Hand-over note, after the visit to the integrator

They fit cameras, mapping sensors and small cargo to aircraft for patrol operators. They want a twin-boom pusher UAV, petrol-engined, that takes off and lands on wheels. It has to carry a different payload for each operator without being rebuilt. They will take 60 a year.

**Flight**
- Take-off mass 60 kg at most, empty mass 29 kg, payload 22 kg.
- Cruise at 25 m/s for six hours, with the full payload aboard.
- 3 g in flight. Landings at 1.4 m/s of sink, up to 7° nose up, at full mass, without a propeller strike.

**Payload**
- Their crates are up to 400 long, 170 wide and 200 mm high, and are lowered in from above. Some flights carry none.
- Crates are held by M4 screws on a 100 mm grid.
- A crate draws 4 A on average at 7.2 V.

**Ground and transport**
- Fits a hangar bay 5.2 m wide and 3.2 m deep, under a shelf at 1 m.
- Travels in a van with 2.5 m of load length. Two people rig it at the strip by hand, without tools.
- Turns round on a hard strip 5 m wide.

**Safety and surroundings**
- One failed battery must not take away control. Loss of control power must stop the engine.
- It stands out in rain and sun. Painted skins reach 70 °C. Petrol gets spilt during fuelling.

Our side: a light-aircraft workshop with wood, metal, plastics and composites departments, a paint shop and an electronics bench. Outside firms do moulding, casting, forging, heat treatment and plating, and the usual aero-model and industrial suppliers sell us engines, servos and hardware.

## Design

**Where the mass sits**

I measure y aft from the nose and z up from the ground. Balance comes first, because the payload is over a third of the take-off mass and sometimes absent.

Payload under the wing would balance itself. But the wing needs tubes across the pod, and a 400 mm crate can't be lowered past them. So the crate stands ahead of the wing, on a floor centred at y 740, and the fuel goes under the wing. With the places swapped, burning 8.4 kg of fuel 0.45 m ahead of the balance point would move that point about 70 mm.

The two control batteries then become the movable weight. Together they weigh 3.56 kg. Moving them from the nose (y 223) to a rear bay (y 1642) gives 3.56 x 1.42 = 5.05 kg m, which offsets 10 kg of payload half a metre ahead. Fixed batteries would need about 3.6 kg of lead at the fins. So the packs ride in the nose up to 10 kg of payload and in the rear bay above that. My estimate for the balance is y 1130 to 1255, ahead of the main axles at 1327.

**Wing, booms and their joints**

The bay allows 5.2 m of span. At that span a wing panel would be 2.4 m long, tight in the van, and root bending would rise by a tenth. I take 4.7 m and 1.3 m². At 60 kg and 25 m/s the lift coefficient is 589 / (383 x 1.3) = 1.18, which is high.

Each panel slides on two carbon tubes, and an over-centre latch holds it. Bolted spar fittings would need tools. At 3 g, with lift spread like the chord, the main tube sees about 807 N m where it enters the pod's frames. At 40 outside and 36 inside that is 807,000 / 2,161 = 373 MPa, against some 600 for wrapped tube. Where the tube ends, at the boom, the spar's 12 x 3 carbon caps stand 41 mm apart and take 357 N m: 8.7 kN, or 240 MPa, against some 1,000 for such strip in compression.

The propeller alone would let the booms stand about 410 mm from the middle. I put them at 781, which doubles the tailplane's span at the same chord. A tail load of 100 N a side, 1.22 m behind the rear stud, is 122 N m. That puts 96 MPa into the 35 x 32 boom tube, and 587 and 687 N on two M6 studs 208 apart. Wing nuts close them by hand. The tailplane is rigged 3° nose down to help trim the full payload.

**Eleven millimetres under the propeller**

A 635 mm propeller on a shaft 480 above the ground clears it by 162 mm level, and by 62 at 7° nose up. That space governs the main gear. Separate damped legs mean more joints to maintain, so one bent aluminium bow is both leg and spring.

The landing brings 0.5 x 60 x 1.4² = 59 J. With half the weight still on the wings, 1,550 N a wheel over 47 mm absorbs it. The engine nods another 4 mm on its rubbers, which leaves 11. The bow is 15.88 mm 7075-T6, 52 wide at the bolts: 1,550 x 319 / 2,185 = 226 MPa, and about 250 as the wheels spread, against a yield of some 500. At 12.7 mm it would be half as stiff and travel about 60 mm, using up the clearance. Its bends are rolled to a radius of 135 while freshly quenched, where the outer fibre stretches 5.6%, and it is then aged. The 10 mm axle screws see about 395 MPa, which grade 12.9 bears. Two 6000 bearings share each wheel.

The nose wheel trails on a sprung rocker. At the forward balance limit it carries 125 N. A full skid at 0.8 friction and 67 mm of trail needs 6.7 N m, and the servo gives 7.1 at peak through a saver that protects its gears. That 6% rests on a guessed friction: the torque is to be measured, and a stronger servo and saver fitted if it falls short. At the rocker's buffer, 520 N loads each steering bearing by about 460 N across, and one of them by 520 N along its axis, well inside a 6902's static rating of 2.2 kN.

**Skins for sixty aircraft**

There are 14 shells in each aircraft, so 840 a year. Full laminates would be lighter, but each would occupy a mould for hours. I vacuum-form the shells and stiffen them only where it pays. The pod is PET, because it bears petrol; the other shells are polycarbonate. The pod's wall is 0.5 mm sheet, 0.6 mm rigid foam and one carbon ply, 1.17 kg/m² against 2.07 for solid 1.5 mm PET. Its halves are drawn over raised tools, so that the inner face, which takes core, lining and frames, is the exact one. The wing skins are lined with carbon at 45° for torsion and backed with foam poured between the ribs.

Frames and ribs are laser-cut birch plywood. Slots and tenons locate most of the pod's, and all the wood in the pod is sealed against petrol. Control surfaces are sawn cedar. Fairings and tips are printed, because their curves differ and their loads are small. Pins and spacers are turned.

**Moving the surfaces, feeding the engine**

The longest surface is the aileron, 867 x 55 mm. With a hinge coefficient of 0.3 at 25 m/s it needs 383 x 0.048 x 0.055 x 0.3 = 0.3 N m. A 15 mm servo gives 1 continuously and 2.5 at peak through a 20 mm arm and a 25 mm horn. Six serve all surfaces, and a seventh works the throttle.

Cruise at a lift-to-drag ratio of 10 takes 59 N x 25 m/s = 1.5 kW, about 2.3 at the shaft. The bought 120 cc flat twin turns 10 N m continuously at 7,500 rpm, 7.9 kW, which leaves power for take-off. It stands on four rubber mounts.

Servos and avionics draw about 4.3 A and the payload 4, so six hours take 50 Ah. Each pack holds 54 and feeds through its own diode, so either, while new, can finish the flight alone, with 8% in hand on an estimated draw. How far a pack may age is to be worked out. The spark has its own battery, wired through a hand switch and a normally open switch that needs control power.

The main harness follows the pod's walls to plugs at the wing roots, then runs through the wings and boom tubes. The 11.2 L tank feeds a small header tank, which keeps air out of the carburettor. The filler sits low on the starboard flank, and the vent leaves through the belly.

**Putting it together**

The frames are bonded into the lined lower shell, and the upper shell closes them in. Nose gear and bow follow, then tank, payload floor, avionics and engine. The tank goes in and out through the hatch, and a screwed stop holds it. In the field the wings slide on and latch, the boom plugs are screwed in, and the tail unit is lifted until its studs stand through the wing, where wing nuts hold them.

**Check against the note**

The wider wing, fin skids and NBR lid seals called for below are not yet in the model that follows, and all hold up its release.

- Take-off mass 60 kg: met by limiting the load: 31.7 + 22 + 6.3 of fuel = 60.
- Empty mass 29 kg: missed. My sum is 31.7 kg, to be weighed, and the wing's added chord will raise it. I know no cheap cut, since the heavy packs also balance the aircraft, so I ask the integrator whether it may stand.
- 22 kg for six hours: missed. It leaves 6.3 kg of fuel, 8.4 L, or 5.3 hours at an estimated 1.6 L/h. Six hours allow about 21 kg. What the wing gains comes off fuel or payload. Would they sooner give up payload or time?
- Cruise at 25 m/s: missed at full mass, else to be tested. The stall margin is thin at full mass, and I expect 12 to 16° of the 25° of up elevator with full payload. Flying a fifth above the stall needs a lift coefficient of 1.18 x 1.2² = 1.7, more than this plain wing gives. It needs more chord, to be worked out with its mass and balance.
- 3 g: to be tested. Tubes and caps pass; skin wrinkling is the doubt, at 11 N/mm against a calculated 19.
- Landing: to be tested, with 11 mm left. A guard for the propeller when the tail drops is missed: each fin needs a skid that keeps the propeller clear even while the boom bends under it, its length, its mass and the boom's load to be worked out.
- Crate, grid and supply: met. There are 196 mm between the side frames, some 475 from avionics tray to tank stop, and some 40 between crate and hatch bow. The throttle lead bends round a full-length crate's front port corner, 10 mm clear of it; run straight to the pod's wall, it would cut 8 mm into the crate. There are ten M4 points, and the outlet is fused at 10 A.
- Hangar: met, at 4.70 x 2.86 x 0.86 m.
- Van: met for length. The pod with engine is 2.22 m long, a wing panel 2.15. The tail unit stays joined, because its screws need a key. It is 1.81 m long and 1.64 wide, so the van's width is still to be checked.
- Rigging by hand: to be tested. No step needs a tool, but the four wing nuts are self-locking and turn stiffly.
- Turning: met for the wheels, in about 4 m at 30° of steering. The wing tips sweep nearly 8 m, so I ask whether the ground beside the strip is clear.
- One failed battery, and engine stop: provided for in the circuit, to be tested on the first power board.
- 70 °C: to be tested. The hatch grows 2.4 mm in 3.0 of play, but PET softens only a few degrees higher. If the lids sag, they need the shells' carbon lining. The printed PETG tailplane ends soften near 80 °C, so their creep under the tail load is to be worked out.
- Rain and petrol: missed at the lids' seals, else to be tested. Lids lie on foam seals, and each bay behind the nose bulkhead has a drain on the middle line. Beside nose gear, payload and tank, water outside the side frames can't reach one. Nor can leaked petrol, so each of those spaces has its own drain, and the payload's, which a former divides, has two. The lids' EPDM seals swell in petrol and must become NBR. Petrol also crazes polycarbonate, so the paint has to be proved as its shield.
- Sixty a year: to be tested on the first batch, since linings and foam are hand work.

One hazard stays open, and falls on the crew. With floor and tank empty and a pack out of the nose, the aircraft tips onto its tail. The payload therefore goes in first and comes out last. Since that order can be forgotten, a padded trestle, not drawn yet, is to come with each aircraft, and stands under one boom's last former while payload or packs are moved. It is 440 mm high, some 30 less than the boom, so that the loaded aircraft can settle on its wheels without resting on it. With both packs in the rear bay of an empty aircraft and the hatch off, it carries (5.05 - 1.7) / 1.07 = 3.1 kg. If the trestle is forgotten too, the fin skids have to hold the tail.

design.py (build123d, millimetres) builds the pieces and their assembly, and ends with product, the parts list, where each made piece names the folder of its shop programs. Its other words: bodies: what moves as one, the first standing still; joins: how the copies of a body hold; joints: a tree, each at 0 in the pose drawn; stops: copies that meet at the end of a range; loops: pins that close a linkage; rolls: how it runs on the floor; springs: their two ends; cables: drawn only; order: each copy with the way it comes from, and how far; show: about six seconds of the product at work; along: threaded on before the wire is fixed; carries: the load of its use; yearly: how many are made in a year; spec: the ratings, loads, sizes and flows of such a product; drives: what moves each axis; tools: tool points with their payload; balances: it walks, flies, swims or balances. Part 1 of 5:

FILE: design.py
"""Twin-boom pusher UAV in its runway form. x runs to the port tip, y aft from the nose, z up from the ground."""
import functools
import math
from bisect import bisect
from collections import defaultdict
from contextlib import contextmanager

from build123d import *


# ---------------------------------------------------------------- sizes
# Rated for 60 kg at 3 g in flight, and for a landing at 1.4 m/s of sink and up to 7 degrees nose up, which puts 1550 N on each main wheel
# The pod's halves are drawn over raised tools, so that their insides, which take a foam core, a carbon lining and on that the frames, tapes and rebates, are the exact faces
RIM = 0.08  # half the bond line between two half shells
BOND = 0.1  # bond line round ribs and frames
LEAN = math.tan(math.radians(1.5))  # draft of the hollow moulds
PAST = 0.3  # a room or a mould's cavity reaches this far over its parting
CLOTH_T = 0.2  # one ply of carbon cloth
TAPE, NARROW_TAPE, TAPE_T = 25, 16, 0.4  # glass tape laps each seam from inside; bonded to one half first, it lines up the other

# Pod: y, half width, top, bottom
POD_ROWS = [(0, 0, 450, 450), (12, 22, 473, 426), (50, 49, 505, 398), (120, 86, 550, 374), (220, 123, 600, 356),
            (350, 153, 638, 346), (520, 174, 664, 342), (720, 184, 673, 341), (950, 187, 663, 343), (1200, 184, 641, 347),
            (1450, 171, 615, 354), (1650, 147, 597, 363), (1820, 120, 580, 373), (1900, 104, 570, 379), (1935, 92, 561, 386)]
POD_LENGTH, POD_Z, POD_WALL = 1935, 450, 1.5
# Each half's wall is a sandwich of the formed sheet, a rigid foam core and carbon cloth, whose threads run along and round the pod. The lids are solid sheet
POD_SHEET = 0.5
POD_LAYERS = {"shell": (0, POD_SHEET), "core": (POD_SHEET + BOND, POD_WALL - CLOTH_T - BOND), "lining": (POD_WALL - CLOTH_T, POD_WALL)}  # depths of their faces
POD_FULL, POD_LEAN = {1: 3.85, -1: 3.55}, math.tan(math.radians(3))  # how square the section is above and below the parting; the raised tools' draft
# Seams of the hatches from front to rear: ("x", x, y) on the crown, ("z", z, y) on the flank
HATCH_SEAM = [("x", 0, 156), ("x", 35, 157), ("x", 68, 164), ("z", 541, 181), ("z", 529, 208), ("z", 526, 250), ("z", 539, 320), ("z", 560, 425), ("z", 585, 570),
              ("z", 597, 720), ("z", 599, 830), ("z", 602, 895), ("z", 618, 935), ("x", 132, 966), ("x", 88, 986), ("x", 44, 993), ("x", 0, 994)]
COVER_SEAM = [("x", 0, 1558), ("x", 45, 1558), ("x", 90, 1560), ("x", 116, 1566), ("z", 570, 1580), ("z", 560, 1602), ("z", 555, 1640),
              ("z", 550.5, 1690), ("z", 546.5, 1750), ("z", 544.5, 1812), ("z", 544.5, 1860), ("z", 550, 1890), ("x", 42, 1904), ("x", 0, 1906)]
SEAM_GAP, COVER_FOOT = 0.6, 547
LID_GROWTH = {"hatch": 1.8, "cover": 0}  # more gap at a lid's rear edge: in the sun the long hatch grows aft, and the carbon-lined pod hardly does
# Each lid lies in a rebate of glass tape, on a foam seal that it squeezes by a third. The rebate's section: across the seam, and depth under the shell
REBATE, REBATE_T, LID_SEAL = [(-10, 0.2), (-1.5, 0.2), (1, 2.1), (15, 2.1)], 0.6, (5, 3)
SEAM_LAND, SEAM_FLANKS = 0.7, {"hatch": (172, 950), "cover": (1572, 1895)}  # on the steep flanks each edge ends in a land, so that it can't cut
HATCH_KNOB, COVER_KNOB = (956, 643), (1868, 551)  # y of a latch's knob, z of its bolt
HATCH_PINS, COVER_PINS = (30, 541), (45, 584)  # x and z of the two front pins
KNOB_TO_TIP, KNOB_SLOT, KNOB_TRAVEL, BOLT_HOLE = 32, 4, 15, 5.6
# A latch's barrel and its drawn bolt end ahead of the rebate's lip, and swing past it. The bolt shoots 10 into a keeper, which stands out from the bulkhead under the lip
LATCH_BARREL = (-32, 15)  # its ends, from the knob
KEEPER, KEEPER_PLIES = (44, 16, 10, 9), 2  # width, height under and over the bolt, thickness of a ply
# Two bows carry each lid's pins, and two its latch: y, foot, half width
PIN_BOWS = {"hatch": {"front": (184, 533, 70), "pin": (200, 533, 82)}, "cover": {"front": (1582, 574, 100), "pin": (1600, 574, 110)}}
LATCH_BOWS = {"hatch": {"latch": (934, 629, 136), "tip": (966, 629, 70)}, "cover": {"latch": (1846, 540, 84), "tip": (1878, 540, 36)}}

# Frames of the pod: middle plane and thickness
NOSE_BULKHEAD, GEAR_FORMER, BAY_FORMER, MID_FORMER = (148, 4), (298, 4), (482, 4), (762, 4)
FRONT_BULKHEAD, REAR_BULKHEAD, COVER_BULKHEAD, REAR_FORMER, FIREWALL = (999, 6), (1453, 6), (1549, 4), (1720, 4), (1912.5, 9)
FRAME_X, FRAME_TOP, FRAME_T, CENTRE_FRAME_T = 100, 470, 4, 6
SLOT_PLAY, TAB, TAB_HEIGHTS = 0.15, (18, 2.9), (374, 585)
HORN_TOPS = {BAY_FORMER: 548, MID_FORMER: 574, REAR_FORMER: 528}  # the hatches' bows stand on these
HARNESS, HARNESS_HOLE = (124, 492), 26  # x and z of the cable way along each wall
BATTERY_TRAY_Z, DECK_Z, FLOOR_Z, REAR_TRAY_Z, GEAR_PLATE_Z = 416, 400, 388, 398, 380  # top faces
DECK_T, TRAY_T, FLOOR_T, GEAR_PLATE_T, RAIL = 9, 4, 6, 12, (15, 12)
GEAR_PLATE_LENGTH, GEAR_TENONS, GEAR_TENON = 180, (-70, 0, 70), 30
FLOOR_SPAN, FLOOR_SCREWS, FLOOR_GRID = (486, 994), (510, 700, 920), 100
TRAY_SPAN, TRAY_RAIL_SPAN, TRAY_HALF, TRAY_SCREWS, TRAY_SLOT = (328, 508), (328, 478), 122, (345, 460), (7, 450)
BEARER_X, BEARER_TOP, BEARER_TABS, BEARER_WINDOWS = 84, 524, (430, 500), range(1500, 1900, 88)  # two bearers tie the firewall to the rear bulkhead
DRAINS, DRAIN_D = (285, 470, 730, 775, 1015, 1470, 1565, 1735), 6  # y of a hole at the low end of each bay, for water and petrol
SIDE_DRAINS = (109, (470, 730, 775, 1015))  # x and y of those outside the side frames, which shut these spaces off from the middle
PRESS_NUTS = {4: (5.5, 5.5, 15, 1), 8: (10, 11, 25, 1.5)}  # thread: hole, barrel's length, flange, its thickness

# Tank, batteries and avionics
TANK, TANK_Y, TANK_RADIUS, TANK_WALL = (180, 426, 162), 1223, 25, 2.5  # 11.2 litres
TANK_NECK = (25, 40, 12)  # bore, height over the middle, length
# The tank lies between foam pads, which are squeezed by 30% and leave it room to swell by 3%
TANK_PAD, TANK_PADS = (100, 24), {"Tank pad": 10, "Tank end pad": 20}
SIDE_PAD_YS, REAR_PAD_Z, TANK_BAR_YS, TANK_BAR, TANK_BAR_Z = (1175, 1312), 468, (1175, 1376), (14, 9), 557  # the bars' tenon and thickness, their underside
TANK_STOP, TANK_STOP_Z, TANK_STOP_SCREWS = (232, 42, 9), 525, (106.5, 12)
# Fuel is pumped in and out through the header's dip tube, "fill". Its air leaves first, through "in" at its roof and on through the tank's pickup and vent,
# so that it starts full and feeds the engine in any attitude. Pumping back empties the tank through its pickup, and then the header
HEADER, HEADER_AT, HEADER_NIPPLES = (90, 60, 50), (0, 1508), {"in": (0, -20), "out": (-25, 20), "fill": (-25, -20)}
FITTING_THREAD, FITTING_END, FITTING_SEAL, SEAL_SEAT = 10, 18, (6, 14, 1.5), 1.2  # filler and vent grip the shell between two rubber washers, squeezed by a fifth
STRAP = (20, 1.2)
# Empty, with both packs in the nose, where they are charged, the aircraft balances at y = 1255: 72 ahead of the main axles, and 55 with the hatch off.
# Up to 10 kg of payload fly so; with 10 to 22 kg both packs are strapped in the rear bay. At any load and fuel the centre of gravity then lies between y = 1130 and 1255.
# The payload goes in first and comes out last, so that no pack leaves the nose of an empty aircraft, and the propeller is parked level
BATTERY, BATTERY_Y, REAR_BAY_Y, BATTERY_STRAPS = (76, 134, 94), 223, 1642, (-11, 42)  # the straps' places from the packs' middle
PACK_WINDOW, SPARK_WINDOW = (12, 62, 16), (18, 50)  # a finger turns each strap up into its slot: from x, to x, room beside the straps; width and length
# From a socket on each side of the rear bay a lead runs forward. Its plug takes a pack's place on the power board, or is parked in a blind socket on the avionics tray
PACK_SOCKET, SOCKET_FLANGE, SOCKET_SCREWS, SOCKET_FLOOR = (16, 8.4, 20), (34, 16, 4), (-12.5, 12.5), 2  # XT60 panel plug
BAY_SOCKET, PARKED_PLUGS = (1632, 508), {-1: (-78, 340), 1: (-30, 340)}  # y and z; x and y
SPARK_BATTERY, SPARK_BATTERY_AT = (40, 74, 40), (-54, 420)
IGNITION, IGNITION_AT = (50, 70, 26), (-42, 1790)
BOARD, BOARD_AT, BOARD_HOLES, STANDOFF = (100, 130, 1.6), (-50, 418), (90, 120), 10
AUTOPILOT, AUTOPILOT_AT, AUTOPILOT_HOLES, DAMPER = (50, 90, 22), (38, 450), (36, 76), 10
RADIO, RADIO_AT, RADIO_HOLES = (42, 62, 16), (38, 364), 46
AIRSPEED, AIRSPEED_AT, AIRSPEED_HOLES, AIRSPEED_NIPPLES = (22, 32, 12), (84, 386), 20, {"total": 5, "static": -5}
FILTER_AT, HALL_LEAD_Z, SWITCH_Y, FILLER_Y, VENT_Y = (-12, 426), 526, 1600, 1500, 1520
FILTER_D, FILTER_GROMMET_D = 12, 16
LEAD_GROMMET_D, SPARK_LEAD_AT, HALL_LEAD_AT = 44, (8, -4), (0, 10)  # the plug caps pass its hole in the firewall; places of the leads in it
BOARD_PLUGS = {"pack 1": (-24, -52), "pack 2": (2, -52), "payload": (28, -52), "starboard wing": (-29, 50), "autopilot": (0, 50),
               "port wing": (29, 50), "steering": (13, 30), "throttle": (26, 39), "spark in": (-18, 12), "spark out": (-18, 2)}
PITOT_TIP, PITOT_Z, PITOT_D = 20, 529, 8
STATIC_HOLE, STATIC_NIPPLE = 24, 138  # from the probe's tip
PUCK_Y, PUCK, AERIAL_Y, AERIAL_LENGTH = 1290, (66, 23), 1430, 262

# Wing: x, leading edge, trailing edge of the straight panel; then the tip with its rise and its share of the thickness
WING_Z = 571
# Rigid foam is poured bay by bay into the open lower halves of wing and tailplane, and rises freely. It is sanded down to the ribs with a straight bar,
# and any void is filled, before the upper skin is bonded on. On it the skins wrinkle at 19 N/mm; 3 g and 30 K of sun put 11 N/mm into them
FOAM_DENSITY = 35
# Each wing skin is lined with carbon cloth at 45 degrees. The closed box takes the tail's moment to the root rib, and twists 0.8 degrees under 100 N of tail load a side
WING_SHEET, CLOTH_SHORT = 0.5, 2  # the cloth ends short of the trailing edge
SKIN, TAIL_SKIN = WING_SHEET + BOND + CLOTH_T, WING_SHEET
WING_ROOT, WING_END = (200, 1098, 1464), (2060, 1184, 1388)
TIP_ROWS = [(2060, 1184, 1388, 0, 1), (2140, 1191, 1387, 6, 0.96), (2210, 1208, 1390, 18, 0.9),
            (2270, 1240, 1394, 35, 0.84), (2320, 1292, 1399, 55, 0.78), (2350, 1352, 1404, 71, 0.7)]
ROOT_GAP, EDGE = 0.3, 0.8  # the skins stand back from the root rib, which bears on the fairing; half the trailing edge's thickness
# Aerofoil in parts of the chord: the curved front of each face, then the slope of its straight rear
FOIL = {1: ([(0, 0), (0.0125, 0.026), (0.05, 0.053), (0.1, 0.074), (0.2, 0.096), (0.3, 0.103), (0.4, 0.1), (0.5, 0.091), (0.6, 0.078),
             (0.7, 0.06), (0.8, 0.04)], 0.7, 0.2),
        -1: ([(0, 0), (0.0125, 0.018), (0.05, 0.032), (0.1, 0.04), (0.2, 0.044), (0.3, 0.044), (0.44, 0.0392), (0.6, 0.028)], 0.44, 0.07)}
# Ribs: x and thickness
RIBS = {"root": (206, 12), "inner boom": (773, 9), "outer boom": (807, 9), "aileron": (1184, 3), "tip": (2058, 4)}
# y, height over the chord, tube, its bore, sleeve, reach. The main sleeve is braided, and shares the tail's moment with the skins
JOINERS = {"main": (1212, 10, 40, 36, 42, 768.5), "rear": (1338, 6.5, 16, 13, 18, 802.5)}
JOINER_PLAY, JOINER_PAD = 3, 4  # a joiner ends short of the rib, on a foam pad, so that the wing always seats on its root
WEB_Y, WEB_T, CAP = 1248, 6, (12, 3)
WEB_HOLES = [*range(300, 750, 100), *range(850, 2000, 100)]  # x: the foam keys through them
SLEEVE_BLOCK, SLEEVE_BLOCKS = (34, 12), 3  # height and thickness; so many at each end tie the main sleeve to spar and rib
# The main sleeve is too deep to pass through the boom rib. Cheeks on that rib hold its end from the front, opposite the blocks, where the joiner's tip bears
SLEEVE_CHEEK, SLEEVE_CHEEKS = (1170, 1202, 12), 2  # from y, to y, thickness
LEAD_Y, LEAD_Z, PLUG_D, CONDUIT = 1298, 5, 12, (10, 9)  # the harness inside the wing
WING_PLUG, PLUG_RECESS = (PLUG_D, 14, 8), 0.5
# The boom's lead ends in a loose plug, which is screwed into the wing's socket before the tail unit is lifted: diameter, socket, plug, thread; hole in the boom
BOOM_PLUG, BOOM_PLUG_HOLE = (10, 12, 24, 6), 16
TIP_PINS = (1222, 1280)
TIP_VENT = (1345, 3, 3)  # y, height over the chord, diameter: the hollow tip breathes into the gap at the aileron's end
LATCH_X, LATCH_Y, LATCH_HOLES, LATCH_REACH, CATCH_HOLES = 210, 1312, (-12, -28), 19.5, (8, 5.5)
LEVER_PIN, BAIL_PIN, LATCH_DRAW, SAFETY_CATCH = (0.5, 5.5), (-8, 4), 0.2, -21  # the bail pulls 1.5 past centre; its nuts set the draw
BAIL_WIRE, BAIL_HALF = 2.4, 8.8
STUD_X, STUD_YS, BUSH_D, BUSH_TOPS = 790, (1170, 1378), 12, (601, 587)
HARD_POINT, HARD_POINT_Z = (22, 12, 6.35), 4  # width, tenon, thickness: each wing nut clamps one between bush and foot

# Booms: y, half width, top, bottom, height of the widest line
BOOM_X = 781
BOOM_ROWS = [(1050, 0, 549, 549, 549), (1057, 13, 554, 531, 547), (1079, 22, 555, 507, 543), (1116, 28, 555, 489, 536), (1180, 32, 555, 481, 528),
             (1300, 32, 558, 479, 524), (1400, 32, 565, 479, 522), (1445, 32, 564, 479, 520), (1530, 31, 551, 479, 516), (1750, 30, 544, 479, 512),
             (1840, 31, 542, 476, 509), (1930, 39, 539, 468, 504), (1995, 39, 537, 467, 502), (2028, 35, 536, 468, 502), (2054, 27, 535, 470, 502),
             (2085, 26, 534, 471, 502), (2300, 23, 528, 471, 500),
             (2470, 21, 523, 470, 497), (2530, 18, 518, 473, 496), (2575, 11, 512, 480, 496), (2600, 5, 506, 486, 496)]
BOOM_FULL, BOOM_WALL = {1: 3.6, -1: 2.6}, 1
BOOM_TUBE, BOOM_TUBE_Z, BOOM_TUBE_SPAN = (35, 32), 503, (1160, 2470)
STUB, STUB_SPAN, STUB_RINGS, STUB_RING_T = (16, 13), (2385, 2614), (2390, 2466), 6  # it carries the tube on, through the fin's spar
BOOM_FORMERS, BOOM_LEAD, CLAMP_TOP, CLAMP_T = (1235, 1600, 2110, 2400), (-10, 532), 545, 12.7
BOOM_TAPES = {"crown": (0, 1420, 2465), "keel": (math.pi, 1100, 2440)}  # angle round the boom, from y, to y

# Fins: z, leading edge, share of the thickness
FIN_ROWS = [(340, 2592, 0.4), (344, 2568, 0.68), (354, 2553, 0.92), (372, 2540, 1), (460, 2492, 1), (495, 2484, 1),
            (530, 2493, 1), (700, 2584, 1), (820, 2649, 1), (840, 2664, 1), (852, 2686, 0.76), (858, 2718, 0.4)]
FIN_KNEE, FIN_SWEEP, FIN_HEEL = (2768, 505), 15, 12  # where the trailing edge turns, and its lean above and below
FIN_SPAR, FIN_SPAR_SPAN, FIN_TAPE_SPAN = (2608, 6), (362, 700), (540, 815)  # y and thickness, then heights
FIN_RIB_T = 12
FIN_DRAIN = (2680, 348, 3)  # y, z and diameter: rain that runs in under the rudder leaves at the fin's foot, on its inner face
# Tailplane
TAIL_Z, TAIL_FRONT, TAIL_CHORD, TAIL_HALF, TAIL_CROWN = 610, 2555, 175, 746, 124
TAIL_TUBE, TAIL_TUBE_Y, TAIL_RIB_T = (14, 12, 760), 2594, 6
TAIL_PLUG = (7.9, 8, 5)  # diameter, body, nose
TAIL_PINS, TAIL_LEAD_Y, TAIL_SCREW_Y = (2574, 2688), 2630, 2664
TAIL_RIGGING = 3  # degrees nose down about its screws, to trim the full payload; its printed ends set the angle on the fins' level pins
TAIL_NUT = (7, 3.2, 763)  # across its flats, height, x of its seat

# Control surfaces: one section serves all six
FLAP_CHORD, FLAP_SLOPE, FLAP_BEVEL, FLAP_LAND = 55, 0.135, 3.2, (0.5, 1.5)
TAIL_BASE, TAIL_SLOPE = 5.25, 0.05  # half thickness of fin and tailplane ahead of the hinge: base + slope x distance from the trailing edge
HINGE_GAP, HINGE_SPAR, HINGE_D, HINGE_REACH, END_GAP = 1, 10, 4.5, 20, 1.5
AILERON_X, ELEVATOR_X, RUDDER_Z = 1620, 310, 640  # where the horns stand
# From the horn along the hinge: both ends, the hinge points; the servo cover's distance from the hinge; the travel
FLAPS = {"aileron": ((-436, 431), (-380, -130, 130, 380), 40, 20), "elevator": ((-434, 308), (-385, -110, 260), 40, 25), "rudder": ((-102, 203), (-75, 80, 178), 54, 25)}
ARM, HORN_BALL, HORN_T, HORN_TANG, BALL_HALF = 20, (2, 25), 3.04, (12, 32, -1), 3
SERVO_COVER, COVER_PROUD, COVER_SCREWS, SERVO_RAIL = (-14, 54, 25), 1.5, ((-9, 49), 18), (20, 6)
# Servos: length, width, over the ears, hole pitch, holes across, top and bottom from the ears, output from the middle, arm's top face
SLIM_SERVO = (35.5, 15, 48, 42, (0,), 7, 23, 9.75, 13)
STANDARD_SERVO = (40.4, 20, 54.5, 49.5, (-5, 5), 10, 26.7, 10.1, 26.5)
EAR_T, ROD_END, SERVO_SAVER = 2.5, 21, (20, 11)

# Wheels and main gear
WHEEL_D, TYRE_W, TRACK, MAIN_Y = 127, 42, 798, 1327
AXLE_Z = WHEEL_D / 2
HUB_HALF, HUB_SEAT, HUB_FLANGE, HUB_PCD, AXLE_SPACER = 18, 54, 62, 40, 7
WHEEL_BEARING, STEER_BEARING = (10, 26, 8, 15.1), (15, 28, 7, 19.2)  # 6000-2RS and 6902-2RS: bore, outside, width, over the inner ring
AXLE = (10, 60, 8, 13)  # ISO 7379 shoulder screw: shoulder and its length, thread and its length
BEARING_PRESS = 0.01  # M7 seats
# At 7 degrees nose up the propeller's tips clear the ground by 62. The rated landing takes 47 of that in bow, bushes and tyres, with 250 MPa in the bow, and 4 as the engine nods
BOW_T, BOW_ANGLE, BOW_TOP, BOW_KNEE, BOW_WIDTHS = 15.88, 45, 346, 73, (52, 22)
BOW_RADIUS = 135
GEAR_BOLTS, GEAR_SPACER_D, GEAR_SPIGOT_D = (80, 45), 28, 12  # the bolts stand in ears, far enough apart for the wheels' drag
# Each bolt clamps its spacer solidly to the gear plate. The ear rides on the spacer's spigot between two rubber bushes, in which it turns 2 degrees at the rated load
GEAR_BUSH, GEAR_BUSH_SEAT, GEAR_WASHER = (18, 7, 4), 3.4, (8.4, 24, 2)  # barrel, its length, flange; the flange as squeezed; ISO 7093
# Nose gear
LEG_Y, LEG_D, PIVOT_Z, NOSE_AXLE_Y = 333, 28, 135, 400
HOUSING, HOUSING_FLANGE, HOUSING_PCD, DECK_RING_T = (32, 296, 405), (56, 8), 44, 3.04
LEG_BEARER_Z, LEG_BEARER_END = 374, 372  # a second plate holds the housing under the deck
FORK_HALF, FORK_T, FORK_STOP_D, FORK_TRAVEL, PIVOT_BUSH_D = HUB_HALF + AXLE_SPACER, 4.76, 14, 25, 13
SPRING_PIN, REBOUND_STOP, BUMP_RADIUS = (-40, 38), 24, 35
BUFFER = (22, 30)  # a rubber sleeve on the bump stop
COLLAR_Z, COLLAR_D, COLLAR_T, COLLAR_SCREWS, COLLAR_SLIT, COLLAR_LUG = 279, 40, 12.7, (-29, 24), 5, 4
COLLAR_SEAT = 25  # the spring draws the collar down on this seat's shoulder
# The spring gives 85 N at the wheel at rest and 520 N at the buffer, where its hooks see 1190 MPa; with the tyre it takes 12 J on the way
SPRING_D, SPRING_WIRE, SPRING_COILS, SPRING_STRETCH = 24, 4.5, 17, 4  # wire, coils and stretch at rest
TILLER, TILLER_T, TILLER_Z, STEER_SERVO_Y, STEER_TRAVEL = 25, 9.53, 417, 425, 30
STEER_STOP, STOP_PIN, STOP_LUG = 32, (33, 6, 26), 12  # a pin in the tiller's tail meets the deck ring's lugs: its radius, diameter and length

# Engine and propeller
THRUST_Z, MOUNT_SQUARE, MOUNT_RUBBER, ENGINE_STANDOFF, MOUNT_PLATE = 480, 90, 20, 22, 6
MOUNT_D, MOUNT_THREAD = 25, 8
ENGINE_Y = FIREWALL[0] + FIREWALL[1] / 2 + MOUNT_RUBBER + ENGINE_STANDOFF
CYLINDERS, CYLINDER_HEAD, EXHAUST_X, EXHAUST_DROP, EXHAUST_BOLTS = {1: 48, -1: 64}, 128, 84, 38, 19  # from the mounting face
HUB_FACE, PROP_HUB, PROP_D, PROP_PITCH, PROP_ANGLE, PROP_PCD = 172, (54, 26), 635, 305, 21, 30
BLADE_ROWS = [(18, 36, 22), (50, 33, 17), (90, 38, 13), (140, 45, 10), (185, 46, 8), (232, 40, 6), (275, 30, 4.5), (303, 19, 3), (PROP_D / 2, 8, 2)]  # radius, chord, thickness
SPINNER, SPINNER_PLATE = (76, 92), 4
THROTTLE_AT, THROAT_DROP, THROTTLE_SERVO_Y, THROTTLE_TRAVEL = 32, 46, 1767, 75
THROTTLE_Z = REAR_TRAY_Z + SLIM_SERVO[8] + BALL_HALF

X, Y, Z = Vector(1, 0, 0), Vector(0, 1, 0), Vector(0, 0, 1)
CUT, KEEP = Mode.SUBTRACT, Mode.INTERSECT


# ---------------------------------------------------------------- drawing aids
def smooth(xs, ys, x):
    """A curve through the given values that never overshoots them."""
    steps = [b - a for a, b in zip(xs, xs[1:])]
    rates = [(b - a) / h for a, b, h in zip(ys, ys[1:], steps)]
    slopes = [rates[0], *(3 * (g + h) / ((g + 2 * h) / p + (2 * g + h) / q) if p * q > 0 else 0 for p, q, g, h in zip(rates, rates[1:], steps, steps[1:])), rates[-1]]
    k = min(max(bisect(xs, x) - 1, 0), len(steps) - 1)
    t, h = (x - xs[k]) / steps[k], steps[k]
    return (1 + 2 * t) * (1 - t) ** 2 * ys[k] + t * (1 - t) ** 2 * h * slopes[k] + t * t * (3 - 2 * t) * ys[k + 1] + t * t * (t - 1) * h * slopes[k + 1]


def row_at(rows, at, nose=False):
    """The sizes between two rows; with nose, the first row is a round point."""
    warp = (lambda v: math.sqrt(max(v - rows[0][0], 0))) if nose else float
    return [smooth([warp(r[0]) for r in rows], [r[i] for r in rows], warp(at)) for i in range(1, len(rows[0]))]


def spread(a, b, count):
    return [a + (b - a) * k / (count - 1) for k in range(count)]


def solve(rising, low, high):
    """Where a rising function passes zero."""
    for _ in range(30):
        low, high = (low, (low + high) / 2) if rising((low + high) / 2) > 0 else ((low + high) / 2, high)
    return low


def polar(radius, degrees):
    return radius * math.cos(math.radians(degrees)), radius * math.sin(math.radians(degrees))


def corners(a, b):
    return [(i * a, j * b) for i in (1, -1) for j in (1, -1)]


def contour(*runs):
    """A closed wire: each run of three points or more is a spline, and straight lines join the runs."""
    runs, edges = [[Vector(p) for p in run] for run in runs], []
    for run, following in zip(runs, runs[1:] + runs[:1]):
        if len(run) > 1:
            edges.append(Edge.make_spline(run, parameters=list(range(len(run)))) if len(run) > 2 else Edge.make_line(*run))
        if (run[-1] - following[0]).length > 1e-6:
            edges.append(Edge.make_line(run[-1], following[0]))
    return Wire(edges)


def frame(origin, z=Z, x=None):
    return Plane(origin, x_dir=x, z_dir=z).location


def point(at, x=0, y=0, z=0):
    return (at * Pos(x, y, z)).position


def way(at, x=0, y=0, z=1):
    return point(at, x, y, z) - at.position


def block(x0, x1, y0, y1, z0, z1, mode=Mode.ADD):
    with Locations(((x0 + x1) / 2, (y0 + y1) / 2, (z0 + z1) / 2)):
        Box(abs(x1 - x0), abs(y1 - y0), abs(z1 - z0), mode=mode)


def rod(start, end, d, mode=Mode.ADD):
    axis = Vector(end) - Vector(start)
    add(Solid.make_cylinder(d / 2, axis.length, Plane(start, z_dir=axis)), mode=mode)


def hole(at, along, d, depth, **finish):
    """A drilled hole, as the drill jig takes it."""
    return {"at": Vector(at), "along": Vector(along).normalized(), "d": d, "depth": depth, **finish}


def drill(holes):
    for d, depth in (("d", "depth"), ("ream", "depth"), ("tap", "tap_depth")):
        tools = [Solid.make_cylinder(h[d] / 2, h[depth], Plane(h["at"], z_dir=h["along"])) for h in holes if d in h]
        if tools:
            add(tools, mode=CUT)


def window(u0, u1, v0, v1, radius=0, mode=CUT):
    with Locations(((u0 + u1) / 2, (v0 + v1) / 2)):
        RectangleRounded(abs(u1 - u0), abs(v1 - v0), radius, mode=mode) if radius else Rectangle(abs(u1 - u0), abs(v1 - v0), mode=mode)


def rounds(centres, d, mode=CUT):
    with Locations(*centres):
        Circle(d / 2, mode=mode)


def plate(sketch, thickness, holes=()):
    with BuildPart() as piece:
        extrude(sketch.sketch, amount=thickness / 2, both=True)
        if holes:
            drill(holes)
    return piece.part


def turned(profile, holes=()):
    """A piece turned about z from its (radius, z) profile."""
    with BuildPart() as piece:
        with BuildSketch(Plane.XZ):
            add(Face(contour(*[[p] for p in profile])))
        revolve(axis=Axis.Z)
        if holes:
            drill(holes)
    return piece.part


def sleeve_profile(outer, bore, length, edge=0.3):
    return [(bore / 2, 0), (outer / 2 - edge, 0), (outer / 2, edge), (outer / 2, length - edge), (outer / 2 - edge, length), (bore / 2, length)]


def relief(inner, *sides):
    """Within a window, cuts a frame back to a smaller outline."""
    with BuildSketch(mode=Mode.PRIVATE) as strip:
        window(*sides, mode=Mode.ADD)
        add(inner, mode=CUT)
    add(strip.sketch, mode=CUT)


def mirrored(part):
    with BuildPart() as piece:
        add(mirror(part, Plane.YZ, mode=Mode.PRIVATE))
    return piece.part


# ---------------------------------------------------------------- outer shapes
def fullness(angle, n):
    c, s = math.cos(angle), math.sin(angle)
    r = (abs(c) ** n + abs(s) ** n) ** (-1 / n)
    return r * c, r * s


def inside(surface, y, angle, inset, start):
    """The point at station y that lies inset under a surface."""
    def under(v):
        normal = (surface(v, angle + 1e-3) - surface(v, angle - 1e-3)).cross(surface(v + 1e-3, angle) - surface(v, angle)).normalized()
        middle = (surface(v, 0) + surface(v, math.pi)) / 2
        return surface(v, angle) + normal * (inset if normal.dot(middle - surface(v, angle)) > 0 else -inset)
    v = y
    for _ in range(3 if inset else 0):
        v = max(v + y - under(v).Y, start + 0.02)
    p = under(v) if inset else surface(y, angle)
    return Vector(p.X, y, p.Z)


@functools.cache
def pod_row(y):
    return row_at(POD_ROWS, y, nose=True)


def pod_point(y, angle, side, inset=0.0, past=0.0):
    """A point of the pod's upper (1) or lower (-1) half; the angle runs from the port rim over the crown."""
    def surface(v, a):
        half, top, bottom = pod_row(v)
        c, s = fullness(a, POD_FULL[side] - (POD_FULL[side] - 2) * math.exp(-v / 200))
        rise = ((top - POD_Z if side > 0 else POD_Z - bottom) + past) * s
        return Vector((half - POD_LEAN * rise) * c, v, POD_Z + side * (rise - past))
    p = inside(surface, y, angle, inset, 0)
    return p if 0 < angle < math.pi else Vector(p.X, y, POD_Z - side * past)


def pod_height(x, y, side, inset=0.0):
    return pod_point(y, solve(lambda a: abs(x) - pod_point(y, a, side, inset).X, 0, math.pi / 2), side, inset).Z


def pod_width(y, z, inset=0.0):
    side = 1 if z > POD_Z else -1
    return pod_point(y, solve(lambda a: side * (pod_point(y, a, side, inset).Z - z), 0, math.pi / 2), side, inset).X


@functools.cache
def pod_body(side, inset=0.0, past=-RIM, end=POD_LENGTH):
    stations = [max(inset, 0) + v for v in (0.1, 1, 3, 7, 13, 22, 35, 52, 75, 105, 140, 180)] + spread(225, 1780, 30) + [1822, 1856, 1884, 1905, 1921, end]
    return Solid.make_loft([contour([pod_point(y, a, side, inset, past) for a in spread(0, math.pi, 25)]) for y in stations])


@functools.cache
def seam_line(which, shrink=0.0):
    """A hatch's outline from above. Shrunk, it is the lid's, which leaves room to grow wherever its edge faces aft."""
    half = [Vector(v if kind == "x" else pod_width(y, v), y) for kind, v, y in {"hatch": HATCH_SEAM, "cover": COVER_SEAM}[which]]
    ring = half + [Vector(-p.X, p.Y) for p in half[-2:0:-1]]
    line, growth = Edge.make_spline(ring, periodic=True), LID_GROWTH[which] if shrink else 0
    def edge(t):
        inward = Z.cross(line.tangent_at(t))
        return line.position_at(t) + inward * (shrink + growth * max(-inward.Y, 0))
    return Edge.make_spline([edge(t) for t in spread(0, 1, 121)[:-1]], periodic=True)


def seam_prism(which, shrink=0.0, foot=POD_Z + 30):
    line, ends = seam_line(which, shrink), spread(0, 1, 25)
    stretches = [Edge.make_spline([line.position_at(t) for t in spread(a, b, 16)], [line.tangent_at(a), line.tangent_at(b)]) for a, b in zip(ends, ends[1:])]
    return Solid.extrude(Pos(0, 0, foot) * Face(Wire(stretches)), Z * 250)


@functools.cache
def seam_land(which, of_lid):
    """The port edge of an opening or of its lid, each point at the height where the wall is one land wide. Both ends run out."""
    line, (start, end) = seam_line(which, SEAM_GAP * of_lid), SEAM_FLANKS[which]
    feet = [p for p in (line.position_at(t) for t in spread(0, 0.5, round(line.length / 24))) if start < p.Y < end]
    lands = [-0.3] + [SEAM_LAND] * (len(feet) - 2) + [-0.3]
    return [Vector(p.X, p.Y, pod_height(p.X + (-land if of_lid else land), p.Y, 1, POD_WALL * of_lid)) for p, land in zip(feet, lands)]


def feather_edges(which, of_lid=False):
    """What is taken off both flanks down to their lands."""
    edge, far = [Vector(-200, p.Y, p.Z) for p in seam_land(which, of_lid)], POD_Z if of_lid else 700
    return Solid.extrude(Face(contour(edge, [(-200, edge[-1].Y, far), (-200, edge[0].Y, far)])), X * 400)


def wing_edges(x):
    share = (x - WING_ROOT[0]) / (WING_END[0] - WING_ROOT[0])
    return [a + (b - a) * share for a, b in zip(WING_ROOT[1:], WING_END[1:])]


def foil_height(share, chord, side):
    rows, straight, slope = FOIL[side]
    return chord * (slope * (1 - share) if share >= straight else row_at(rows, share, nose=True)[0]) + EDGE * min(share / 0.2, 1) * (2 - min(share / 0.2, 1))


def wing_height(x, y, side):
    """How far the upper (1) or lower (-1) face stands from the chord plane."""
    front, rear = wing_edges(x)
    return foil_height((y - front) / (rear - front), rear - front, side)


def inset_curve(curve, stations, inset):
    """Points (y, height) of a curve that runs aft, moved inward."""
    points = []
    for s in stations:
        (y, h), (y0, h0), (y1, h1) = curve(s), curve(max(s - 1e-5, 0)), curve(s + 1e-5)
        along = Vector(y1 - y0, h1 - h0).normalized()
        points.append((y + inset * along.Y, h - inset * along.X) if s else (y + inset, 0))
    return points


def foil_points(front, rear, side, inset=0.0):
    """The curved front of one face, and last the point at the trailing edge."""
    chord = rear - front
    return inset_curve(lambda u: (front + chord * u * u, foil_height(u * u, chord, side)), spread(0, math.sqrt(FOIL[side][1]), 17) + [1], inset)


def foil_wire(to, front, rear, inset=0.0, end=None, scale=1.0):
    """A whole wing section, cut off at end; to(y, z) puts it in its plane."""
    runs = {}
    for side in (1, -1):
        points, y = foil_points(front, rear, side, inset), rear if end is None else end
        curve = [p for p in points[:-1] if p[0] < y - 2]
        (y0, h0), (y1, h1) = points[len(curve) - 1:len(curve) + 1]
        runs[side] = [to(v, side * h * scale) for v, h in curve], to(y, side * scale * (h0 + (h1 - h0) * (y - y0) / (y1 - y0)))
    return contour(runs[1][0][::-1] + runs[-1][0][1:], [runs[-1][1]], [runs[1][1]])


def wing_face(x, side, inset, past, short):
    """The upper or lower face at x: its curved front, and the end of its straight rear, which stops short of the trailing edge."""
    *curve, (y, h) = foil_points(*wing_edges(x), side, inset)
    return [(x, v, side * (w if k else -past)) for k, (v, w) in enumerate(curve)], [(x, y - short, side * (h + short * FOIL[side][2]))]


def wing_stations(over=0.0):
    return spread(WING_ROOT[0] + ROOT_GAP - over, WING_END[0] + over, 9)


@functools.cache
def wing_body(side, inset=0.0, past=-RIM, over=0.0):
    """The upper or lower half of the port panel."""
    faces = [wing_face(x, side, inset, past, inset) for x in wing_stations(over)]
    return Solid.make_loft([contour(curve, end, [(*end[0][:2], -side * past)]) for curve, end in faces])


def tail_height(d, chord, crown):
    """Half the thickness of fin or tailplane at d ahead of the trailing edge."""
    knee = (TAIL_BASE - EDGE) / (FLAP_SLOPE - TAIL_SLOPE)
    height = min(EDGE + FLAP_SLOPE * d, TAIL_BASE + TAIL_SLOPE * d) - (FLAP_SLOPE - TAIL_SLOPE) * max(6 - abs(d - knee), 0) ** 2 / 24
    return height * math.sqrt(max(1 - (max(d - crown, 0) / (chord - crown)) ** 2, 0))


def tail_points(front, chord, crown, rear_stations, inset=0.0, stretch=1.0, share=1.0):
    """One face from the leading edge aft: an elliptic nose, then points at the given distances from the trailing edge."""
    def curve(s):
        d = crown + (chord - crown) * math.cos(s * math.pi / 2) if s < 1 else crown * (2 - s)
        return front + (chord - d) * stretch, tail_height(d, chord, crown) * share
    return inset_curve(curve, spread(0, 1, 9) + [2 - d / crown for d in rear_stations], inset)


@functools.cache
def tail_body(side, inset=0.0, past=-RIM, over=0.0):
    """The upper or lower half of the tailplane, up to the hinge."""
    *nose, (y, h) = tail_points(TAIL_FRONT, TAIL_CHORD, TAIL_CROWN, [FLAP_CHORD + HINGE_GAP], inset)
    x, y, h = -TAIL_HALF - over, y + over, h - over * TAIL_SLOPE
    section = contour([(x, v, side * (w if k else -past)) for k, (v, w) in enumerate(nose)], [(x, y, side * h)], [(x, y, -side * past)])
    return Solid.extrude(Face(section), X * -2 * x)


FIN_STRETCH = 1 / math.cos(math.radians(FIN_SWEEP))


def fin_rear(z):
    above, below = math.tan(math.radians(FIN_SWEEP)), math.tan(math.radians(FIN_HEEL))
    rise = z - FIN_KNEE[1]
    return FIN_KNEE[0] + max(above * rise, -below * rise) + (above + below) * max(20 - abs(rise), 0) ** 2 / 80


def fin_points(z, inset=0.0):
    """One face of the fin at height z, as (y, half thickness)."""
    (front, share), (front1, share1) = row_at(FIN_ROWS, z), row_at(FIN_ROWS, z + 0.01)
    chord = (fin_rear(z) - front) / FIN_STRETCH
    crown, short = 0.67 * chord, min(chord / 190, 1)
    stations = [crown + (72 * short - crown) * k / 3 for k in (1, 2, 3)] + [d * short for d in (58, 48, 38, 26, 13, 0)]
    nose = inset * min(math.hypot(1, (front1 - front) * 100), 7) - inset
    points = tail_points(front, chord, crown, stations, inset * math.hypot(1, (share1 - share) * 900), FIN_STRETCH, share)
    return [(y + nose * max(1 - k / 6, 0) ** 2, h) for k, (y, h) in enumerate(points)]


def fin_height(y, z):
    front, share = row_at(FIN_ROWS, z)
    chord = (fin_rear(z) - front) / FIN_STRETCH
    return share * tail_height((fin_rear(z) - y) / FIN_STRETCH, chord, 0.67 * chord)


@functools.cache
def fin_body(side, inset=0.0, past=-RIM):
    low, high = FIN_ROWS[0][0] + inset, FIN_ROWS[-1][0] - inset
    sections = []
    for z in [low + v for v in (0, 1.5, 4, 8, 14, 22, 34)] + spread(392, 800, 21) + [high - v for v in (40, 27, 17, 10, 5, 2, 0)]:
        points = fin_points(z, inset)
        back = [(-side * 3, points[k][0], z) for k in (-1, 0)] if inset > 0 else [(-side * past, points[-1][0], z)]
        sections.append(contour([(side * (h if k else -past), y, z) for k, (y, h) in enumerate(points)], back))
    return Solid.make_loft(sections)


@functools.cache
def boom_row(y):
    return row_at(BOOM_ROWS, y, nose=True)


def boom_point(y, angle, side, inset=0.0, past=0.0):
    """A point of a boom's half, about the boom's own middle plane; the angle runs from the top round the flank."""
    def surface(v, a):
        half, top, bottom, widest = boom_row(v)
        above = math.cos(a) > 0
        c, s = fullness(a, BOOM_FULL[1 if above else -1])
        out = (half + past) * s
        return Vector(side * (out - past), v, widest + ((top - widest if above else widest - bottom) - LEAN * out) * c)
    p = inside(surface, y, angle, inset, BOOM_ROWS[0][0])
    return p if 0 < angle < math.pi else Vector(-side * past, y, p.Z)


@functools.cache
def boom_body(side, inset=0.0, past=-RIM):
    nose, end = BOOM_ROWS[0][0] + inset, BOOM_ROWS[-1][0] - inset
    stations = [nose + v for v in (0.4, 1.5, 4, 8, 14, 23, 36, 54)] + spread(1128, 1970, 26) + spread(1996, 2096, 8) + spread(2124, 2560, 14) + [2582, end]
    return Solid.make_loft([contour([boom_point(y, a, side, inset, past) for a in spread(0, math.pi, 21)]) for y in stations])


def flap_frame(kind):
    """On the port hinge at the horn: x along the hinge, y aft, z towards the servo's side."""
    if kind == "elevator":
        return TAIL_AT * frame((ELEVATOR_X, TAIL_FRONT + TAIL_CHORD - FLAP_CHORD, 0), -Z, -X)
    if kind == "rudder":
        return frame((BOOM_X, fin_rear(RUDDER_Z) - FLAP_CHORD * FIN_STRETCH, RUDDER_Z), -X, (0, *polar(1, 90 - FIN_SWEEP)))
    droop = math.degrees(math.atan(FOIL[1][2]) - math.atan(FOIL[-1][2])) / 2
    inboard = Vector(WING_ROOT[0] - WING_END[0], WING_ROOT[2] - WING_END[2])
    return frame((AILERON_X, wing_edges(AILERON_X)[1], WING_Z), -Z, inboard) * Rot(droop, 0, 0) * Pos(0, -FLAP_CHORD, 0)


def skin_height(kind, y):
    """The skin's height over a flap frame, ahead of the hinge."""
    return EDGE + FLAP_SLOPE * (FLAP_CHORD - y) if kind == "aileron" else TAIL_BASE + TAIL_SLOPE * (FLAP_CHORD - y)


def skin_wall(kind):
    """Over a servo's rails and a hinge spar. On the tailplane's thin skins both are bedded in a coat of epoxy"""
    return {"aileron": SKIN, "elevator": TAIL_SKIN + BOND, "rudder": BOOM_WALL}[kind]


def cover_frame(kind):
    """On the middle line of a servo's window, abreast of the horn, one wing skin over the inner face, z outward."""
    y = -FLAPS[kind][2]
    return flap_frame(kind) * Pos(0, y, skin_height(kind, y) + SKIN - skin_wall(kind)) * Rot(-math.degrees(math.atan(skin_height(kind, y - 1) - skin_height(kind, y))), 0, 0)

def latch_frame():
    """On the upper face of the port wing, x inboard."""
    top = lambda x, y: Vector(x, y, WING_Z + wing_height(x, y, 1) + 0.05)
    inboard = top(LATCH_X - 20, LATCH_Y) - top(LATCH_X + 20, LATCH_Y)
    return frame(top(LATCH_X, LATCH_Y), inboard.cross(top(LATCH_X, LATCH_Y - 5) - top(LATCH_X, LATCH_Y + 5)), inboard)


# ---------------------------------------------------------------- pod shells
def pod_normal_frame(y, angle, side):
    """On the outside of the pod: z outward, x aft."""
    aft = pod_point(y + 2, angle, side) - pod_point(y - 2, angle, side)
    across = pod_point(y, angle + 0.02, side) - pod_point(y, angle - 0.02, side)
    return frame(pod_point(y, angle, side), aft.cross(across) * side, aft)


PUCK_AT = pod_normal_frame(PUCK_Y, math.pi / 2, 1)
AERIAL_AT, VENT_AT = pod_normal_frame(AERIAL_Y, math.pi / 2, -1), pod_normal_frame(VENT_Y, 1, -1)
SWITCH_AT, FILLER_AT = (pod_normal_frame(y, math.pi - 0.3, -1) for y in (SWITCH_Y, FILLER_Y))  # on the starboard flank


def through(at, d, reach=4, x=0, y=0):
    """A hole through the shell under a frame."""
    return hole(point(at, x, y, reach), -way(at), d, 2 * reach + 2)


def upper_shell_holes():
    sleeves = [hole((s * 182, y, WING_Z + z), X * -s, d + 0.5, 55) for y, z, _, _, d, _ in JOINERS.values() for s in (1, -1)]
    leads = [hole((s * 182, LEAD_Y, WING_Z + LEAD_Z), X * -s, 10, 40) for s in (1, -1)]
    return [*sleeves, *leads, through(PUCK_AT, 10.2), hole((0, 70, PITOT_Z), Y, PITOT_D + 0.2, 40)]


def lower_shell_holes():
    spacers = [hole((x, MAIN_Y + y, 340), Z, GEAR_SPACER_D + 1, 22) for x, y in corners(*GEAR_BOLTS)]
    fittings = [through(at, 6.2) for at in (SWITCH_AT, FILLER_AT, VENT_AT)]
    drains = [through(pod_normal_frame(y, math.pi / 2, -1), DRAIN_D) for y in DRAINS]
    out, side_ys = SIDE_DRAINS
    drains += [hole((s * out, y, pod_height(out, y, -1) - 4), Z, DRAIN_D, 10) for y in side_ys for s in (1, -1)]
    return [*spacers, hole((0, LEG_Y, 335), Z, HOUSING[0] + 1, 25), through(AERIAL_AT, 10.2), *fittings, *drains]


@functools.cache
def pod_shell(side):
    with BuildPart() as shell:
        add(pod_body(side))
        add(pod_body(side, POD_WALL, PAST, POD_LENGTH + 1), mode=CUT)
    return shell.part


def pod_layer(side, which):
    """One layer of a half's wall. The core is laid in strips and the cloth wet, while the shell lies in a cradle, and both are trimmed to its openings.
    Along the edges and round every hole the core is filled with epoxy, which bears the fittings' nuts and keeps petrol and water out"""
    outer, inner = POD_LAYERS[which]
    with BuildPart() as layer:
        add(pod_body(side, outer, past=0))
        split(bisect_by=Plane((0, 0, POD_Z + side * RIM), z_dir=Z * side))
        add(pod_body(side, inner, past=0), mode=CUT)
        if side > 0:
            add([seam_prism("hatch"), seam_prism("cover")], mode=CUT)
        if side > 0 and which == "shell":
            add([feather_edges("hatch"), feather_edges("cover")], mode=CUT)
        drill(upper_shell_holes() if side > 0 else lower_shell_holes())
    return layer.part


def make_lower_shell():
    return pod_layer(-1, "shell")


def make_upper_shell():
    return pod_layer(1, "shell")


def make_lower_core():
    return pod_layer(-1, "core")


def make_upper_core():
    return pod_layer(1, "core")


def make_lower_lining():
    return pod_layer(-1, "lining")


def make_upper_lining():
    return pod_layer(1, "lining")


def lid(which, knob, foot=POD_Z + 30):
    with BuildPart() as piece:
        add(pod_shell(1))
        add(seam_prism(which, SEAM_GAP, foot), mode=KEEP)
        with BuildSketch(Plane.XY.offset(knob[1])):
            with Locations((0, knob[0] - KNOB_TRAVEL / 2)):
                SlotCenterToCenter(KNOB_TRAVEL, KNOB_SLOT, rotation=90)
        extrude(amount=40, mode=CUT)
    return piece.part


def make_hatch():
    with BuildPart() as hatch:
        add(lid("hatch", HATCH_KNOB))
        add(feather_edges("hatch", of_lid=True), mode=CUT)
    return hatch.part


def make_rear_cover():
    return lid("cover", COVER_KNOB, COVER_FOOT)


# ---------------------------------------------------------------- wing, boom and tail shells
def cutter(at, x0, x1, y0, y1, radius):
    """What the router takes out under a frame: a window with the cutter's radius in its corners."""
    with BuildPart() as room:
        with BuildSketch(Plane(at).offset(-25)):
            window(x0, x1, y0, y1, radius, Mode.ADD)
        extrude(amount=50)
    return room.part


def upright(at, z):
    """The frame turned about its x until its z lies along the given way."""
    return frame(at.position, z, way(at, 1, 0, 0))


def flap_window(kind):
    """Frame and sizes of the cut-out for an aileron or a rudder."""
    (x0, x1), at = FLAPS[kind][0], flap_frame(kind)
    if kind == "aileron":
        return upright(at, -Z), x0 - 12, x1 + END_GAP, -HINGE_GAP - 0.5, FLAP_CHORD + 8, 1.6
    return at, x0 - END_GAP, x1 + END_GAP, -HINGE_GAP, FLAP_CHORD + 8, 1.6


def servo_window(kind):
    x0, x1, half = SERVO_COVER
    return upright(cover_frame(kind), {"aileron": -Z, "elevator": -way(TAIL_AT), "rudder": -X}[kind]), x0 - 0.3, x1 + 0.3, -half - 0.3, half + 0.3, 3.3


WING_AT, BOOM_AT = Pos(0, 0, WING_Z), Pos(BOOM_X, 0, 0)
TAIL_TILT = Pos(0, TAIL_SCREW_Y) * Rot(TAIL_RIGGING, 0, 0) * Pos(0, -TAIL_SCREW_Y)
TAIL_AT = Pos(0, 0, TAIL_Z) * TAIL_TILT


def wing_skin_holes(side):
    holes = [hole((STUD_X, y, side * 35), Z * -side, BUSH_D + 0.2, 35) for y in STUD_YS]
    if side > 0:
        return holes + [through(WING_AT.inverse() * latch_frame(), 3.4, x=x) for x in LATCH_HOLES]
    return holes + [hole((STUD_X, LEAD_Y, -20), Z, BOOM_PLUG[0] + 0.5, 18)]


def wing_skin_windows(side):
    return [(WING_AT.inverse() * at, *sizes) for at, *sizes in [flap_window("aileron")] + [servo_window("aileron")] * (side < 0)]


@functools.cache
def wing_skin(side):
    with BuildPart() as skin:
        add(wing_body(side))
        add(wing_body(side, WING_SHEET, PAST, 1), mode=CUT)
        add([cutter(*w) for w in wing_skin_windows(side)], mode=CUT)
        drill(wing_skin_holes(side))
    return skin.part


def make_port_upper_skin():
    return wing_skin(1)


def make_port_lower_skin():
    return wing_skin(-1)


def make_starboard_upper_skin():
    return mirrored(wing_skin(1))


def make_starboard_lower_skin():
    return mirrored(wing_skin(-1))


@functools.cache
def wing_lining(side):
    """It is laid wet into its skin, and trimmed to the skin's openings"""
    def section(x):
        (outer, outer_end), (inner, inner_end) = (wing_face(x, side, inset, -RIM, CLOTH_SHORT) for inset in (SKIN - CLOTH_T, SKIN))
        return contour(outer, outer_end, inner_end, inner[::-1])
    with BuildPart() as lining:
        add(Solid.make_loft([section(x) for x in wing_stations()]))
        add([cutter(*w) for w in wing_skin_windows(side)], mode=CUT)
        drill(wing_skin_holes(side))
    return lining.part


def make_port_upper_lining():
    return wing_lining(1)


def make_port_lower_lining():
    return wing_lining(-1)


def make_starboard_upper_lining():
    return mirrored(wing_lining(1))


def make_starboard_lower_lining():
    return mirrored(wing_lining(-1))


TIP_WALL = 1.5


def tip_body(inset=0.0, start=WING_END[0] + 0.15, end=TIP_ROWS[-1][0]):
    sections = []
    for share in spread(0, 1, 14):
        x = start + (end - start) * math.sin(share * math.pi / 2 * 0.85) / math.sin(math.pi / 2 * 0.85)
        front, rear, rise, thick = row_at(TIP_ROWS, x)
        lead = inset * ((row_at(TIP_ROWS, x + 1)[0] - front) if inset else 0)
        sections.append(foil_wire(lambda y, z: (x, y, rise + z), front + lead, rear, inset / thick, rear - 22 if inset else None, thick))
    return Solid.make_loft(sections)


def tip_pin_places():
    return [(y, (wing_height(WING_END[0], y, 1) - wing_height(WING_END[0], y, -1)) / 2) for y in TIP_PINS]


@functools.cache
def make_port_wing_tip():
    x = WING_END[0]
    with BuildPart() as tip:
        add(tip_body())
        add(tip_body(TIP_WALL, x + 3, x + 235), mode=CUT)
        for y, z in tip_pin_places():
            rod((x + 1, y, z), (x + 24, y, z), 11)
            rod((x, y, z), (x + 30, y, z), 6.2, CUT)
        drill([hole((x, *TIP_VENT[:2]), X, TIP_VENT[2], 5)])
    return tip.part


def make_starboard_wing_tip():
    return mirrored(make_port_wing_tip())


FAIRING_AT = frame((WING_ROOT[0], sum(WING_ROOT[1:]) / 2, WING_Z), -X, Y + Z)  # its root face down, its chord across the corners of the printer's bed
FAIRING_WALL = 2


ROOT_BLEND, BLEND_RISE, BLEND_EDGE = 12, 12, 40  # its width along the span, the most that it stands off the aerofoil, and the least angle of its edge


def root_blend(x, y, z):
    """A point of the aerofoil at x, lifted into the cove between wing and pod. The cove runs out where their corner is shallow, and at the trailing edge."""
    front, rear = wing_edges(x)
    out = Vector(0, min(y - front - 25, 0), z).normalized()
    here, further = (pod_width(y + out.Y * s, WING_Z + z + out.Z * s) for s in (0, 3))
    corner = min(math.degrees(math.atan2(3, here - further)), 90)
    slope, into = math.tan(math.radians(0.9 * max(corner - BLEND_EDGE, 0))), max(here + ROOT_BLEND - x, 0)
    rise = slope * (into * into / (2 * ROOT_BLEND) if into < ROOT_BLEND else into - ROOT_BLEND / 2)
    return Vector(x, y, WING_Z + z) + out * BLEND_RISE * math.tanh(rise / BLEND_RISE) * min((rear - y) / 50, 1)


def fairing_feather():
    """What is taken off the fairing's upper edge, where it runs out on the pod, to leave a land."""
    def edge(y, land):
        over_pod = lambda p: p.Z - pod_height(p.X, p.Y, 1, -BOND)
        top = lambda x: root_blend(x, y, wing_height(x, y, 1))
        return top(solve(lambda x: over_pod(top(x)) - land, 120, 180))
    ys = spread(WING_ROOT[1] + 10, WING_ROOT[2] - 10, 15)
    line = [(p.X, p.Y, WING_Z) for p in map(edge, ys, [-0.3] + [SEAM_LAND] * (len(ys) - 2) + [-0.3])]
    return Solid.extrude(Face(contour(line, [(100, line[-1][1], WING_Z), (100, line[0][1], WING_Z)])), Z * 60)


def catch_screw_places():
    return [latch_frame() * Pos(LATCH_REACH + CATCH_HOLES[0], s * CATCH_HOLES[1], 1) for s in (1, -1)]


@functools.cache
def make_port_root_fairing():
    root = WING_ROOT[0]
    hollow = lambda x: foil_wire(lambda y, z: (x, y, WING_Z + z), *wing_edges(x), FAIRING_WALL, wing_edges(x)[1] - 22)
    with BuildPart() as room:
        add(Solid.make_loft([hollow(115), hollow(root - 4)], ruled=True))
        block(0, root, LEAD_Y - 11, LATCH_Y + 13, 0, 700, CUT)  # a solid web for the socket and the catch plate's screws
    with BuildPart() as body:
        add(Solid.make_loft([foil_wire(functools.partial(root_blend, x), *wing_edges(x)) for x in spread(120, root, 14)]))
        fillet(body.edges().sort_by(Axis.Y)[-3:].sort_by(SortBy.LENGTH)[1:], EDGE - 0.1)  # the trailing edge
        add(room.part, mode=CUT)
        add(pod_body(1, -BOND), mode=CUT)
        add(fairing_feather(), mode=CUT)
        bores = [(y, z, d) for y, z, _, _, d, _ in JOINERS.values()] + [(LEAD_Y, LEAD_Z, PLUG_D)]
        drill([hole((root + 1, y, WING_Z + z), -X, d + 0.2, 90) for y, z, d in bores])
        drill([hole(at.position, -way(at), 2.3, 11) for at in catch_screw_places()])
    with BuildPart() as fairing:
        add(body.part.solid().transform_shape(Plane(FAIRING_AT).forward_transform))
    return fairing.part


def make_starboard_root_fairing():
    return mirrored(make_port_root_fairing())


def boom_half_holes(side):
    """Of the port boom's outer (1) or inner (-1) half."""
    fin = lambda y, d: hole((side * 18, y, TAIL_Z), X * -side, d, 16)
    if side > 0:
        top = lambda y, d: hole((STUD_X - BOOM_X, y, 570), -Z, d, 24)
        return [fin(TAIL_SCREW_Y, 4.5), *[top(y, BUSH_D + 0.5) for y in STUD_YS], top(LEAD_Y, BOOM_PLUG_HOLE)]
    return [fin(TAIL_SCREW_Y, 4.5), fin(TAIL_LEAD_Y, 8), *[fin(y, 6.5) for y in TAIL_PINS], hole((side * 18, *FIN_DRAIN[:2]), X * -side, FIN_DRAIN[2], 16)]


def boom_half_windows(side):
    return [(BOOM_AT.inverse() * at, *sizes) for at, *sizes in [flap_window("rudder")] + [servo_window("rudder")] * (side < 0)]


@functools.cache
def boom_half(side):
    with BuildPart() as half:
        add(boom_body(side))
        add(fin_body(side))
        add(boom_body(side, BOOM_WALL, PAST).fuse(fin_body(side, BOOM_WALL, 2 * PAST)), mode=CUT)
        add([cutter(*w) for w in boom_half_windows(side)], mode=CUT)
        drill(boom_half_holes(side))
    return half.part


def make_port_boom_outer_half():
    return boom_half(1)


def make_port_boom_inner_half():
    return boom_half(-1)


def make_starboard_boom_outer_half():
    return mirrored(boom_half(1))


def make_starboard_boom_inner_half():
    return mirrored(boom_half(-1))


def other_side(at, flip="x"):
    """The place across the aircraft's middle plane, for a piece that is mirrored, or symmetric, across its own axis flip."""
    across = lambda v: Vector(-v.X, v.Y, v.Z)
    return frame(across(at.position), across(way(at)) * (-1 if flip == "z" else 1), across(way(at, 1, 0, 0)) * (-1 if flip == "x" else 1))


def tail_skin_windows():
    at, *sizes = servo_window("elevator")
    return [(TAIL_AT.inverse() * place, *sizes) for place in (at, other_side(at, "y"))]


def tail_skin(side):
    with BuildPart() as skin:
        add(tail_body(side))
        add(tail_body(side, TAIL_SKIN, PAST, 1), mode=CUT)
        if side < 0:
            add([cutter(*w) for w in tail_skin_windows()], mode=CUT)
    return skin.part


def make_tailplane_upper_skin():
    return tail_skin(1)


def make_tailplane_lower_skin():
    return tail_skin(-1)


def tail_wire(to, inset, rear_stations):
    points = tail_points(TAIL_FRONT, TAIL_CHORD, TAIL_CROWN, rear_stations, inset)
    nose, rear = points[:9], points[9:]
    return contour([to(y, h) for y, h in nose[::-1]] + [to(y, -h) for y, h in nose[1:]], *[[to(y, -h)] for y, h in rear], *[[to(y, h)] for y, h in rear[::-1]])


@functools.cache
def make_port_tailplane_end():
    start, flare = TAIL_HALF + 0.15, 4
    with BuildPart() as end:
        with Locations((-TAIL_HALF, -TAIL_FRONT)):
            add(Solid.make_loft([tail_wire(lambda y, z: point(TAIL_TILT, start + 28 * s, y, z), -flare * s ** 3, [50, 0]) for s in spread(0, 1, 5)]))
            add(Pos(BOOM_X, 0, -TAIL_Z) * fin_body(-1, -0.15), mode=CUT)
            drill([hole(point(TAIL_TILT, start, TAIL_TUBE_Y), X, TAIL_TUBE[0] + 0.2, TAIL_TUBE[2] - TAIL_HALF + 1), hole((start, TAIL_LEAD_Y, 0), X, 8, 40)])
            drill([hole((BOOM_X, y, 0), -X, 6.2, 26) for y in TAIL_PINS] + [hole((BOOM_X, TAIL_SCREW_Y, 0), -X, 4.5, 27)])
        with BuildSketch(Plane.YZ.offset(TAIL_NUT[2] - TAIL_HALF)):  # the nut goes in from inboard, so that the screw draws it onto its seat
            with Locations((TAIL_SCREW_Y - TAIL_FRONT, 0)):
                RegularPolygon(TAIL_NUT[0] / 2 + 0.1, 6, major_radius=False)
        extrude(amount=TAIL_HALF - TAIL_NUT[2], mode=CUT)
    return end.part


def make_starboard_tailplane_end():
    return mirrored(make_port_tailplane_end())
